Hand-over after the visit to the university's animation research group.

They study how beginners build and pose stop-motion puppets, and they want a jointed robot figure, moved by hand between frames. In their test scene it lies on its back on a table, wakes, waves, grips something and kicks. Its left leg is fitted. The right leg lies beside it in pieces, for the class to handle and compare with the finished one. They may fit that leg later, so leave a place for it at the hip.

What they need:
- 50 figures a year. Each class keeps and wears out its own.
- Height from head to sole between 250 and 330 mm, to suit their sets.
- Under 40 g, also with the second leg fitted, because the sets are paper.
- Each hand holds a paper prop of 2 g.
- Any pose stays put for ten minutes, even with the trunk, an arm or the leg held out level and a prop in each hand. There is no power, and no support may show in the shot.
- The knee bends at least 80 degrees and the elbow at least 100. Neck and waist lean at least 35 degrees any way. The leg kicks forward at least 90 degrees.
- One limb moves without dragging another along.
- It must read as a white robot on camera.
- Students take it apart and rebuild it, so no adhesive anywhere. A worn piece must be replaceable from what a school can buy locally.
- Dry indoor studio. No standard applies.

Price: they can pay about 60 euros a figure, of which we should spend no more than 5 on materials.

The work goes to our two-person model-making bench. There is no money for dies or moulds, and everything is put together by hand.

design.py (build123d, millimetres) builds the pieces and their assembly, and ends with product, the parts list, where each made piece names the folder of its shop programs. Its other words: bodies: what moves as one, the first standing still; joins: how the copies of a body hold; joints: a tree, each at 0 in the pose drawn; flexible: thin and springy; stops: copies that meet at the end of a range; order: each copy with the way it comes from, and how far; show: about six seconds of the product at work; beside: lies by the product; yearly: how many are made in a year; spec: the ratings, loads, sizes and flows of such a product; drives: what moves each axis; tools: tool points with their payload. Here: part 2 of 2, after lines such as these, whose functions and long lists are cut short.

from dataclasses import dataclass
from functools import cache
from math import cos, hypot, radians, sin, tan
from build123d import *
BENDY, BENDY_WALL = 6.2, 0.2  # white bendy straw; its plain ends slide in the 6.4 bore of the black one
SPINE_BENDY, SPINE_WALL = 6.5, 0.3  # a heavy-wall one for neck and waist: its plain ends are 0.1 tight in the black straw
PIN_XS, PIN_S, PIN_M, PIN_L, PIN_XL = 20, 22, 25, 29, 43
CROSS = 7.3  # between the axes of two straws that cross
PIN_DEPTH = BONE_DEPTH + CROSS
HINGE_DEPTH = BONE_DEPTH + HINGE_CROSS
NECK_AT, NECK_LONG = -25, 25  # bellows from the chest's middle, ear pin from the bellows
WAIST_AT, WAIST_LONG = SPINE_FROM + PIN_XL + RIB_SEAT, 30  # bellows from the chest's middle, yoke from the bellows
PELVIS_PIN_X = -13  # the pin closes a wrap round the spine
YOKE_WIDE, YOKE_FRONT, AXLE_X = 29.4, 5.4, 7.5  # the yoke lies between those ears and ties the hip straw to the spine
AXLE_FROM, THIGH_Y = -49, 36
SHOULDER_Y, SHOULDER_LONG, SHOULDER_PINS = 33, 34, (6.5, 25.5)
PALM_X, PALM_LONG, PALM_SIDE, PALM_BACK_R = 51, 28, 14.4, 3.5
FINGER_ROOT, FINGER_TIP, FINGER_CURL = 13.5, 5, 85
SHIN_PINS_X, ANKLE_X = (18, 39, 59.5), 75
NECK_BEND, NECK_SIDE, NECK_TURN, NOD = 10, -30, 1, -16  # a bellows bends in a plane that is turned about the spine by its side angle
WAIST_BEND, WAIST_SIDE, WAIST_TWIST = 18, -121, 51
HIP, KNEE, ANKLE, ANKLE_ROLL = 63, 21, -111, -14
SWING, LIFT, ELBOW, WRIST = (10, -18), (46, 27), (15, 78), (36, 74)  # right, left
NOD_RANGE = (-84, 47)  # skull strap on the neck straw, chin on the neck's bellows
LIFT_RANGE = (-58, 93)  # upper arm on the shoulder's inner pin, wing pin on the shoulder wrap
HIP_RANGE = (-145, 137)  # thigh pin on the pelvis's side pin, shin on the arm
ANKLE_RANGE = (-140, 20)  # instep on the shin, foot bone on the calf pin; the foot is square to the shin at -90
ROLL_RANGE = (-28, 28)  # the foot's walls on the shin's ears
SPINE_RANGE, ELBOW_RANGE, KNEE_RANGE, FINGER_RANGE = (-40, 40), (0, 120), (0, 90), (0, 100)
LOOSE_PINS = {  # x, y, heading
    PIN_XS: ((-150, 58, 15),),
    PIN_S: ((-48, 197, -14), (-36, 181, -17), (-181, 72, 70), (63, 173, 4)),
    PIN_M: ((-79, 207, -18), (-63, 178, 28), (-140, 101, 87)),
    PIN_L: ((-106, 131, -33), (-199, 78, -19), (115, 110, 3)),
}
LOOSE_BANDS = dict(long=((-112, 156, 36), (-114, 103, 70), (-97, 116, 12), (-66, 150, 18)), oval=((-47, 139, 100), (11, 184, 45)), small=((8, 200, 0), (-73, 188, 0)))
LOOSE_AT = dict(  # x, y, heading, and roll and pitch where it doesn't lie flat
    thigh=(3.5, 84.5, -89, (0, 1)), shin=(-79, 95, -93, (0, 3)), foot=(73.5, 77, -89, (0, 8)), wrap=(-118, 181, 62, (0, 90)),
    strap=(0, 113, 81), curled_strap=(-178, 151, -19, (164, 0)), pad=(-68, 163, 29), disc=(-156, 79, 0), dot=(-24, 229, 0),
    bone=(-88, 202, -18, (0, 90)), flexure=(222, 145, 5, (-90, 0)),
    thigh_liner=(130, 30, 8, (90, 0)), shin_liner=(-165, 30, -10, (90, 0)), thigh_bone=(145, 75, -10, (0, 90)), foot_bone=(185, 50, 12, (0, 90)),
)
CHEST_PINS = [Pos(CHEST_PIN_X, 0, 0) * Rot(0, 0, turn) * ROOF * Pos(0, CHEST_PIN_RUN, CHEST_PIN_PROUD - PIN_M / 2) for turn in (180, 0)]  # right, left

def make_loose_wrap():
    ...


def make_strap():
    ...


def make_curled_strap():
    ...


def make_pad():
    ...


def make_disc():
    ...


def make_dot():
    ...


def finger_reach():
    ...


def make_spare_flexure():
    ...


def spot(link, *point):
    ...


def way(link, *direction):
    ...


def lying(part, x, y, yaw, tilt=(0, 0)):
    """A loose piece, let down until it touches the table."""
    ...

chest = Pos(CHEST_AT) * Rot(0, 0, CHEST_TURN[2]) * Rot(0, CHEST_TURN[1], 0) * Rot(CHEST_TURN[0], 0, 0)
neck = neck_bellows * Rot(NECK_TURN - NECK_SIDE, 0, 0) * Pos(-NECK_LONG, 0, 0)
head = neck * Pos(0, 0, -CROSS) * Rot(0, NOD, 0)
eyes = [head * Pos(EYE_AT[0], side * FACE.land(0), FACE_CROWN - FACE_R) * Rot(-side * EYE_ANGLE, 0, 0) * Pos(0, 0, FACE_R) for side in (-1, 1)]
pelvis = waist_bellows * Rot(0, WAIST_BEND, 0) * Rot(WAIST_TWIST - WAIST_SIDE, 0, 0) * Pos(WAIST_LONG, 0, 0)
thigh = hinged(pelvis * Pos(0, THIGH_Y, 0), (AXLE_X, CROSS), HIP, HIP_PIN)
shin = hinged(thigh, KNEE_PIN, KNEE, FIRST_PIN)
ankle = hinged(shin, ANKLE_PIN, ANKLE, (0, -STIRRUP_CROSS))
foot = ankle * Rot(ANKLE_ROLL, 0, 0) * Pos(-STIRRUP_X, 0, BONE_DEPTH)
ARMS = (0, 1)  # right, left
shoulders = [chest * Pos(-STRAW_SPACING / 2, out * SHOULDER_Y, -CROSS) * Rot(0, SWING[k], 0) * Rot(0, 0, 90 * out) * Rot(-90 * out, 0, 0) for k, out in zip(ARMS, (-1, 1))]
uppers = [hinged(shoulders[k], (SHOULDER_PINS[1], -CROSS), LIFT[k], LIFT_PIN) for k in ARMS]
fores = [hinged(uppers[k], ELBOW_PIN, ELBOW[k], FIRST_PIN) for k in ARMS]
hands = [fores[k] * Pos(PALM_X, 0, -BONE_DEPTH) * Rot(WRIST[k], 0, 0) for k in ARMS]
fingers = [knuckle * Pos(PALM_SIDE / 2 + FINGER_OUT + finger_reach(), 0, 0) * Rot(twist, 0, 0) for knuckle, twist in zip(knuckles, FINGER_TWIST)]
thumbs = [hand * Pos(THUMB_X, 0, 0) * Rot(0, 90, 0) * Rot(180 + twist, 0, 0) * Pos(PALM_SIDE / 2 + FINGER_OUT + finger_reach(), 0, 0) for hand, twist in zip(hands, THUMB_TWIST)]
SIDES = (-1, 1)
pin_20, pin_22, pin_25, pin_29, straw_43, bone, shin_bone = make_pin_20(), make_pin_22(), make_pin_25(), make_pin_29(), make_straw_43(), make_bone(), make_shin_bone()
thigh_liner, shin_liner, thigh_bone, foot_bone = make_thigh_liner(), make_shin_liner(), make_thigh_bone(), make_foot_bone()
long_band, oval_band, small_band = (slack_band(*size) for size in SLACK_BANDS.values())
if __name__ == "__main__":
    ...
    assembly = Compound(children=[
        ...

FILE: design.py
        lying(make_loose_wrap(), *LOOSE_AT["wrap"]),  # Loose wrap-1
        lying(make_strap(), *LOOSE_AT["strap"]),  # Strap-1
        lying(make_curled_strap(), *LOOSE_AT["curled_strap"]),  # Curled strap-1
        lying(make_pad(), *LOOSE_AT["pad"]),  # Pad-1
        lying(make_disc(), *LOOSE_AT["disc"]),  # Disc-1
        lying(make_dot(), *LOOSE_AT["dot"]),  # Dot-1
        lying(shin_bone, *LOOSE_AT["bone"]),  # Shin bone-2
        lying(thigh_liner, *LOOSE_AT["thigh_liner"]),  # Thigh liner-2
        lying(shin_liner, *LOOSE_AT["shin_liner"]),  # Shin liner-2
        lying(thigh_bone, *LOOSE_AT["thigh_bone"]),  # Thigh bone-2
        lying(foot_bone, *LOOSE_AT["foot_bone"]),  # Foot bone-2
        *[lying(pin_20, *place, (0, 90)) for place in LOOSE_PINS[PIN_XS]],  # Pin 20
        *[lying(pin_22, *place, (0, 90)) for place in LOOSE_PINS[PIN_S]],  # Pin 22
        *[lying(pin_25, *place, (0, 90)) for place in LOOSE_PINS[PIN_M]],  # Pin 25
        *[lying(pin_29, *place, (0, 90)) for place in LOOSE_PINS[PIN_L]],  # Pin 29
        *[lying(long_band, *place) for place in LOOSE_BANDS["long"]],  # Long slack band
        *[lying(oval_band, *place) for place in LOOSE_BANDS["oval"]],  # Oval slack band
        *[lying(small_band, *place) for place in LOOSE_BANDS["small"]],  # Small slack band
        lying(make_spare_flexure(), *LOOSE_AT["flexure"]),  # Spare flexure-1
    ])


# ================================================================ the product
WHITE_FOAM = ("Chest", "Spine wrap", "Back plate", "Wrap", "Neck yoke", "Face", "Skull strap", "Pelvis", "Hip yoke", "Thigh", "Shin", "Foot", "Stirrup", "Shoulder wrap", "Upper arm", "Forearm", "Palm", "Thigh blank", "Shin blank", "Foot blank", "Loose wrap")
BLACK_FOAM = ("Eye", "Knuckle strip", "Thigh liner", "Shin liner", "Strap", "Curled strap", "Pad", "Disc", "Dot")
BLACK_STRAWS = ("Pin 20", "Pin 22", "Pin 25", "Pin 29", "Straw 43", "Neck straw", "Bone", "Thigh bone", "Forearm bone", "Shin bone", "Rib straw", "Hip straw", "Shoulder straw")
# Each band's relaxed diameter. Fitted, they are stretched 10 to 60% and pull with under 1 N: enough to stay on, too little to buckle the foam.
BANDS = {"Chest": 15, "Hip": 10, "Knee": 15, "Shoulder": 15, "Elbow": 12, "Palm": 12, "Long slack": 15, "Oval slack": 15, "Small slack": 10}
BENDY_STRAWS = {
    **dict.fromkeys(("Neck flexure", "Waist flexure"), f"{SPINE_BENDY} mm, heavy wall {SPINE_WALL} mm, trimmed"),
    **dict.fromkeys(("Knee flexure", "Right elbow flexure", "Left elbow flexure", "Finger", "Thumb"), f"{BENDY} mm, trimmed"),
    "Spare flexure": f"{BENDY} x 210 mm",
}
DIGITS = ("first finger", "second finger", "thumb")
X, Y, Z = (1, 0, 0), (0, 1, 0), (0, 0, 1)
BACK, RIGHT, DOWN = (-1, 0, 0), (0, -1, 0), (0, 0, -1)


def made(names, material, finish):
    return {name: {"folder": name.lower().replace(" ", "_"), "material": material, "finish": finish} for name in names}


def copies(name, *numbers):
    return [f"{name}-{n}" for n in numbers]


def joined(how, copy, *others):
    return [[copy, other, how] for other in others]


def put(names, link=None, direction=None, travel=0):
    names = [names] if isinstance(names, str) else names
    return {"put": names, "from": way(link, *direction), "travel": travel} if link else {"put": names}


def hook_on(*names):
    return {"put": list(names), "in_place": "wound"}


def joint(name, on, moves, link, at, axis, limits=None, now=0, lifted=True, **more):
    """limits are measured from the straight limb; now is the angle in the pose."""
    limits = {"range": [end - now for end in limits]} if limits else {}
    return {"name": name, "type": "hinge", "on": on, "moves": moves, "at": spot(link, *at), "axis": way(link, *axis), "lifted": lifted, **limits, **more}


def bellows_joints(name, on, moves, at, bend, side, **more):
    flexure, middle = f"{name.title()} flexure-1", f"{name} bellows"
    return [
        joint(f"{name} lean", on, middle, chest, (at, 0, 0), Z, SPINE_RANGE, round(bend * sin(radians(side))), flexes=flexure, holds_by=[flexure, "Straw 43-1"], **more),
        joint(f"{name} bend", middle, moves, chest, (at, 0, 0), Y, SPINE_RANGE, round(bend * cos(radians(side))), flexes=flexure, **more),
    ]


def arm(k, side):
    """The bodies, joins, joints and order of assembly of one arm."""
    one, two = k + 1, (2 * k + 1, 2 * k + 2)
    wrap, upper, fore, palm, knuckle, thumb = (f"{name}-{one}" for name in ("Shoulder wrap", "Upper arm", "Forearm", "Palm", "Knuckle strip", "Thumb"))
    wrap_pin, upper_bone, fore_bone, flexure = f"Pin 20-{one + 3}", f"Bone-{one + 1}", f"Forearm bone-{one}", f"{side.title()} elbow flexure-1"
    lift_pin, wing_pin = copies("Pin 22", *(n + 3 for n in two))
    elbow_pin, wrist_pin = copies("Pin 25", *(n + 4 for n in two))
    shoulder_bands, elbow_bands, palm_bands, digits = (copies(name, *two) for name in ("Shoulder band", "Elbow band", "Palm band", "Finger"))
    claw = list(zip((f"{side} {digit}" for digit in DIGITS), (*digits, thumb), (*fingers[2 * k:2 * k + 2], thumbs[k])))
    bodies = {
        f"{side} shoulder": [wrap, wrap_pin],
        f"{side} upper arm": [upper, upper_bone, lift_pin, wing_pin, flexure, *shoulder_bands],
        f"{side} forearm": [fore, fore_bone, elbow_pin, wrist_pin, *elbow_bands],
        f"{side} hand": [palm, knuckle, *palm_bands],
        **{name: [copy] for name, copy, _ in claw},
    }
    joins = [
        *joined("press", wrap, wrap_pin),
        *joined("press", upper, upper_bone, lift_pin, wing_pin),
        *joined("press", fore, fore_bone, elbow_pin, wrist_pin),
        *joined("press", palm, thumb, *digits),
        *joined("press", knuckle, *digits),
        *joined("tie", palm, *palm_bands),
        *joined("tie", wing_pin, *shoulder_bands),
        *joined("tie", wrist_pin, *elbow_bands),
    ]
    raised, clear = ({f"{side} swing": -SIDES[k] * angle} for angle in (60, 20))
    straight = {f"{side} lift": -LIFT[k], f"{side} elbow": -ELBOW[k]}
    joints = [
        joint(f"{side} swing", "chest", f"{side} shoulder", shoulders[k], (0, 0, 0), X, holds_by=[wrap, "Shoulder straw-1"], after=straight),
        joint(f"{side} lift", f"{side} shoulder", f"{side} upper arm", shoulders[k], (SHOULDER_PINS[1], 0, CROSS), Y, LIFT_RANGE, LIFT[k], holds_by=[wrap, lift_pin], after=raised),
        joint(f"{side} elbow", f"{side} upper arm", f"{side} forearm", fores[k], (0, 0, -HINGE_DEPTH), Y, ELBOW_RANGE, ELBOW[k], flexes=flexure, holds_by=[upper, elbow_pin], after=clear, lifted=False),
        joint(f"{side} wrist", f"{side} forearm", f"{side} hand", hands[k], (0, 0, 0), X, holds_by=[palm, fore_bone], after=clear, lifted=False),
        *(joint(f"{name} curl", f"{side} hand", name, link, (-finger_reach(), 0, 0), Y, FINGER_RANGE, FINGER_CURL, flexes=copy, after=clear, lifted=False) for name, copy, link in claw),
    ]
    order = [
        put(wrap, shoulders[k], X, 40),
        put(wrap_pin, shoulders[k], Y, 25),
        {"group": f"{side} upper arm", "steps": [put(upper), put(upper_bone, uppers[k], X, 45), put(wing_pin, uppers[k], Y, 25), put(flexure, uppers[k], X, 50)]},
        put(f"@{side} upper arm", uppers[k], Z, 30),
        put(lift_pin, uppers[k], Y, 25),
        {"group": f"{side} forearm", "steps": [put(fore), put(fore_bone, fores[k], X, 55), put(wrist_pin, fores[k], Y, 30)]},
        put(f"@{side} forearm", fores[k], X, 40),
        put(elbow_pin, fores[k], Y, 30),
        hook_on(*shoulder_bands, *elbow_bands),
        {"group": f"{side} hand", "steps": [put(palm), put(knuckle, hands[k], Y, 30), hook_on(*palm_bands), put(digits, hands[k], X, 20), put(thumb, hands[k], DOWN, 25)]},
        put(f"@{side} hand", hands[k], X, 25),
    ]
    return bodies, joins, joints, order


def claws(angle):
    return {f"{side} {digit} curl": angle for side in ("right", "left") for digit in DIGITS}


def at_rest(*names):
    return dict.fromkeys(names, 0)


RIGHT_ARM, LEFT_ARM = arm(0, "right"), arm(1, "left")
LOOSE = [
    *(f"{name}-1" for name in ("Thigh blank", "Shin blank", "Foot blank", "Loose wrap", "Strap", "Curled strap", "Pad", "Disc", "Dot", "Spare flexure")),
    "Shin bone-2", "Thigh liner-2", "Shin liner-2", "Thigh bone-2", "Foot bone-2", "Pin 20-6", *copies("Pin 22", 8, 9, 10, 11), *copies("Pin 25", 9, 10, 11), *copies("Pin 29", 3, 4, 5),
    *copies("Long slack band", 1, 2, 3, 4), *copies("Oval slack band", 1, 2), *copies("Small slack band", 1, 2),
]

product = {
    "name": "Stop-motion figure",
    "yearly": 50,
    "pieces": {
        **made(WHITE_FOAM, "foam", "white foam"),
        **made(BLACK_FOAM, "foam", "black foam"),
        **made(BLACK_STRAWS, "PP", "black plastic"),
        **made(("Heel pin",), "PP", "white plastic"),
        **{f"{name} band": {"bought": f"hair elastic, {loop} mm loop", "material": "rubber", "finish": "black rubber"} for name, loop in BANDS.items()},
        **{name: {"bought": f"bendy drinking straw, {size}", "material": "PP", "finish": "white plastic", "flexible": True} for name, size in BENDY_STRAWS.items()},
        "Foot bone": {"bought": f"bendy drinking straw, {BENDY} mm, trimmed", "material": "PP", "finish": "white plastic"},
        "Bead": {"bought": "seed bead 8/0, 3 mm", "material": "acrylic", "finish": "red plastic"},
    },
    "bodies": {
        "chest": ["Chest-1"],
        "neck bellows": ["Neck flexure-1"],
        "neck": ["Neck straw-1"],
        "neck wrap": ["Wrap-1", "Neck yoke-1", "Straw 43-2"],
        "head": ["Face-1", "Skull strap-1", *copies("Eye", 1, 2), *copies("Bead", 1, 2)],
        "waist bellows": ["Waist flexure-1"],
        "lower spine": ["Bone-1"],
        "pelvis": ["Pelvis-1", "Wrap-2", "Straw 43-3", *copies("Pin 20", 1, 2), "Hip yoke-1", "Hip straw-1"],
        "thigh": ["Thigh-1", "Thigh liner-1", "Thigh bone-1", "Pin 25-3", "Pin 29-1", "Knee flexure-1", *copies("Hip band", 1, 2), *copies("Knee band", 1, 2)],
        "shin": ["Shin-1", "Shin liner-1", "Shin bone-1", "Pin 29-2", "Pin 25-4", *copies("Pin 22", 1, 2, 3)],
        "ankle": ["Stirrup-1"],
        "foot": ["Foot-1", "Foot bone-1", "Pin 20-3", "Heel pin-1"],
        **RIGHT_ARM[0],
        **LEFT_ARM[0],
    },
    # The flexures of knee and elbows have no join: they slide 3 to 4 mm in each bone as the joint bends, and their ribs keep them between the two
    "joins": [
        *joined("press", "Chest-1", "Shoulder straw-1", "Rib straw-1", *copies("Pin 25", 1, 2)),
        *joined("press", "Back plate-1", *copies("Pin 25", 1, 2)),
        *joined("press", "Spine wrap-1", "Shoulder straw-1", "Rib straw-1"),
        *joined("clamp", "Spine wrap-1", "Straw 43-1"),
        *joined("tie", "Rib straw-1", *copies("Chest band", 1, 2)),
        *joined("press", "Neck flexure-1", "Neck straw-1"),
        *joined("press", "Straw 43-2", "Wrap-1", "Neck yoke-1"),
        *joined("press", "Face-1", *copies("Eye", 1, 2)),
        *([f"Eye-{n}", f"Bead-{n}", "press"] for n in (1, 2)),
        *joined("press", "Waist flexure-1", "Bone-1"),
        *joined("press", "Straw 43-3", "Pelvis-1", "Wrap-2"),
        *joined("press", "Pelvis-1", *copies("Pin 20", 1, 2)),
        *joined("press", "Hip straw-1", "Pelvis-1", "Hip yoke-1"),
        *joined("press", "Thigh-1", "Thigh bone-1", "Pin 25-3", "Pin 29-1"),
        *joined("press", "Thigh liner-1", "Pin 29-1"),
        *joined("clamp", "Thigh liner-1", "Thigh bone-1"),
        *joined("tie", "Pin 25-3", *copies("Hip band", 1, 2)),
        *joined("tie", "Pin 29-1", *copies("Knee band", 1, 2)),
        *joined("press", "Shin-1", "Pin 29-2", "Pin 25-4", *copies("Pin 22", 1, 2, 3)),
        *joined("press", "Shin liner-1", "Pin 25-4", "Pin 22-1"),
        *joined("clamp", "Shin liner-1", "Shin bone-1"),
        *joined("press", "Foot-1", "Foot bone-1", "Pin 20-3", "Heel pin-1"),
        *RIGHT_ARM[1],
        *LEFT_ARM[1],
    ],
    "joints": [
        *bellows_joints("neck", "chest", "neck", NECK_AT, NECK_BEND, NECK_SIDE),
        joint("neck turn", "neck", "neck wrap", neck, (0, 0, 0), X, holds_by=["Wrap-1", "Neck straw-1"]),
        joint("nod", "neck wrap", "head", head, (0, 0, 0), Y, NOD_RANGE, NOD, holds_by=["Face-1", "Straw 43-2"]),
        *bellows_joints("waist", "chest", "lower spine", WAIST_AT, WAIST_BEND, WAIST_SIDE, after={"hip": -120}),
        joint("waist twist", "lower spine", "pelvis", pelvis, (PELVIS_PIN_X, 0, 0), X, holds_by=["Wrap-2", "Bone-1"], after={"hip": -HIP}),
        # Four lock holes hold the hip straw in the pelvis with 80 N mm; a thigh's two pin holes and bands slip at 24, so each leg moves alone
        joint("hip", "pelvis", "thigh", pelvis, (AXLE_X, THIGH_Y, -CROSS), Y, HIP_RANGE, HIP, holds_by=["Thigh-1", "Hip straw-1"]),
        joint("knee", "thigh", "shin", shin, (0, 0, -HINGE_DEPTH), Y, KNEE_RANGE, KNEE, flexes="Knee flexure-1", holds_by=["Thigh-1", "Pin 29-2"]),
        joint("ankle pitch", "shin", "ankle", shin, (ANKLE_X, 0, -PIN_DEPTH), Y, ANKLE_RANGE, ANKLE, holds_by=["Stirrup-1", "Pin 22-3"]),
        joint("ankle roll", "ankle", "foot", ankle, (0, 0, 0), X, ROLL_RANGE, ANKLE_ROLL, holds_by=["Stirrup-1", "Foot bone-1"], after={"ankle pitch": -90 - ANKLE}),
        *RIGHT_ARM[2],
        *LEFT_ARM[2],
    ],
    "stops": [
        {"joint": "nod", "at": NOD_RANGE[1] - NOD, "between": ["Face-1", "Neck flexure-1"]},
        {"joint": "right lift", "at": LIFT_RANGE[1] - LIFT[0], "between": ["Pin 22-5", "Shoulder wrap-1"]},
        {"joint": "left lift", "at": LIFT_RANGE[1] - LIFT[1], "between": ["Pin 22-7", "Shoulder wrap-2"]},
        {"joint": "ankle pitch", "at": ANKLE_RANGE[0] - ANKLE, "between": ["Foot-1", "Shin-1"]},
        *({"joint": "ankle roll", "at": end - ANKLE_ROLL, "between": ["Foot-1", "Shin-1"]} for end in ROLL_RANGE),
    ],
    # It has no motor: the animator's hand moves every joint, and foam on straw holds it, with about 10 N mm to a punched hole or short wrap and 20 to a lock hole.
    # Estimated hold against the limbs' own weight, in N mm: waist twist 20 to 5, hip 24 to 5, knee 20 to 2.4, swing 24 to 1.7, lift 20 to 2.1.
    # Standing on one foot, the figure tips before its ankle slips: pitch 40 to 14 with all weight on the toe, roll 11 to 2.4 on the sole's edge.
    # With the foot held down and the trunk bowed level, hip, knee and ankle pitch hold 24, 25 and 40 to 21.5. A trunk leaned 35 degrees away from the single leg overloads the roll, 11 to 16.
    # The waist is a bare bellows: the folds of its heavy-wall straw keep it where it is bent.
    "drives": [],
    "tools": [{"on": f"Palm-{k + 1}", "at": spot(hands[k], PALM_SIDE / 2, 0, -PALM_SIDE), "payload_kg": 0.002} for k in ARMS],
    "order": [
        # The spine's five straws are pressed together first, while each can still be gripped bare
        # Bores vary, so its three black ones are picked from stock with a plug gauge, 0.05 to 0.12 under their flexures; the rest make pins
        put("Straw 43-1"),
        put("Neck flexure-1", chest, BACK, 25),
        put("Neck straw-1", neck, BACK, 25),
        put("Waist flexure-1", chest, X, 30),
        put("Bone-1", pelvis, X, 25),
        put("Spine wrap-1", chest, Z, 25),
        put("Chest-1", chest, Z, 30),
        put(["Shoulder straw-1", "Rib straw-1"], chest, Y, 100),
        put("Back plate-1", chest, DOWN, 10),
        *(put(f"Pin 25-{n + 1}", chest * place, Z, 35) for n, place in enumerate(CHEST_PINS)),
        hook_on(*copies("Chest band", 1, 2)),
        {"group": "head", "steps": [
            put("Wrap-1"),
            put("Neck yoke-1", neck, BACK, 20),
            put("Face-1", head, Z, 40),
            put("Skull strap-1", head, DOWN, 30),
            put("Straw 43-2", head, Y, 45),
            *(put(f"{name}-{n + 1}", eyes[n], Z, 10) for name in ("Eye", "Bead") for n in (0, 1)),
        ]},
        put("@head", neck, BACK, 30),
        put("Wrap-2", pelvis, Z, 25),
        put("Hip yoke-1", pelvis, X, 20),
        put("Pelvis-1", pelvis, Z, 30),
        put("Straw 43-3", pelvis, Y, 45),
        put("Pin 20-1", pelvis, RIGHT, 20),
        put("Pin 20-2", pelvis, Y, 20),
        put("Hip straw-1", pelvis, RIGHT, 80),
        *RIGHT_ARM[3],
        *LEFT_ARM[3],
        {"group": "thigh", "steps": [
            put("Thigh-1"),
            put("Thigh bone-1", thigh, BACK, 60),
            put("Thigh liner-1", thigh, DOWN, 35),
            put(["Pin 25-3", "Pin 29-1"], thigh, Y, 30),
            put("Knee flexure-1", thigh, X, 60),
            hook_on(*copies("Hip band", 1, 2)),  # closed loops: the hip straw goes through them
        ]},
        put("@thigh", pelvis, Y, 35),
        {"group": "shin", "steps": [
            put("Shin-1"),
            put("Shin bone-1", shin, BACK, 75),
            put("Shin liner-1", shin, DOWN, 30),
            put(["Pin 25-4", *copies("Pin 22", 1, 2)], shin, Y, 30),
        ]},
        put("@shin", shin, X, 85),
        put("Pin 29-2", shin, Y, 30),
        hook_on(*copies("Knee band", 1, 2)),
        {"group": "foot", "steps": [
            put("Foot-1"),
            put("Foot bone-1", foot, BACK, 55),
            put(["Pin 20-3", "Heel pin-1"], foot, Y, 25),
            put("Stirrup-1", ankle, DOWN, 25),
        ]},
        put("@foot", shin, X, 30),
        put("Pin 22-3", shin, Y, 30),
        *({"put": [name], "from": Z, "travel": 30} for name in LOOSE),
    ],
    "beside": LOOSE,
    "show": [
        {"move": {"neck bend": 20, "nod": 25, "right swing": 28, "right lift": 20, "left swing": -25, "left lift": 25, "left elbow": -50}, "seconds": 1},
        {"move": {"neck turn": 40, "right swing": 70, "right lift": 42, "right elbow": 45, "right wrist": 60, "left swing": -70, "left lift": 45, "left wrist": -60, **claws(-35)}, "seconds": 1},
        {"move": {"neck turn": -30, "neck lean": 15, "right elbow": -10, "left lift": 25, "left elbow": -75, "hip": -90, "knee": 60, "ankle pitch": 20, **claws(10)}, "seconds": 1},
        {"move": {"waist twist": -45, "waist lean": 15, "waist bend": -15, "hip": -120, "knee": -10, "ankle pitch": 45, "ankle roll": 14, "right elbow": 45, "left elbow": -45, **claws(-35)}, "seconds": 1},
        {"move": {**at_rest("waist twist", "waist lean", "waist bend", "neck turn", "neck lean", "right wrist", "left wrist"), "hip": -50, "knee": 30, "right swing": 28, "right lift": 20, "left swing": -25, **claws(0)}, "seconds": 1},
        {"move": at_rest("neck bend", "nod", "hip", "knee", "ankle pitch", "ankle roll", "right swing", "right lift", "right elbow", "left swing", "left lift", "left elbow"), "seconds": 1},
    ],
    "spec": {"grams": 25},
}
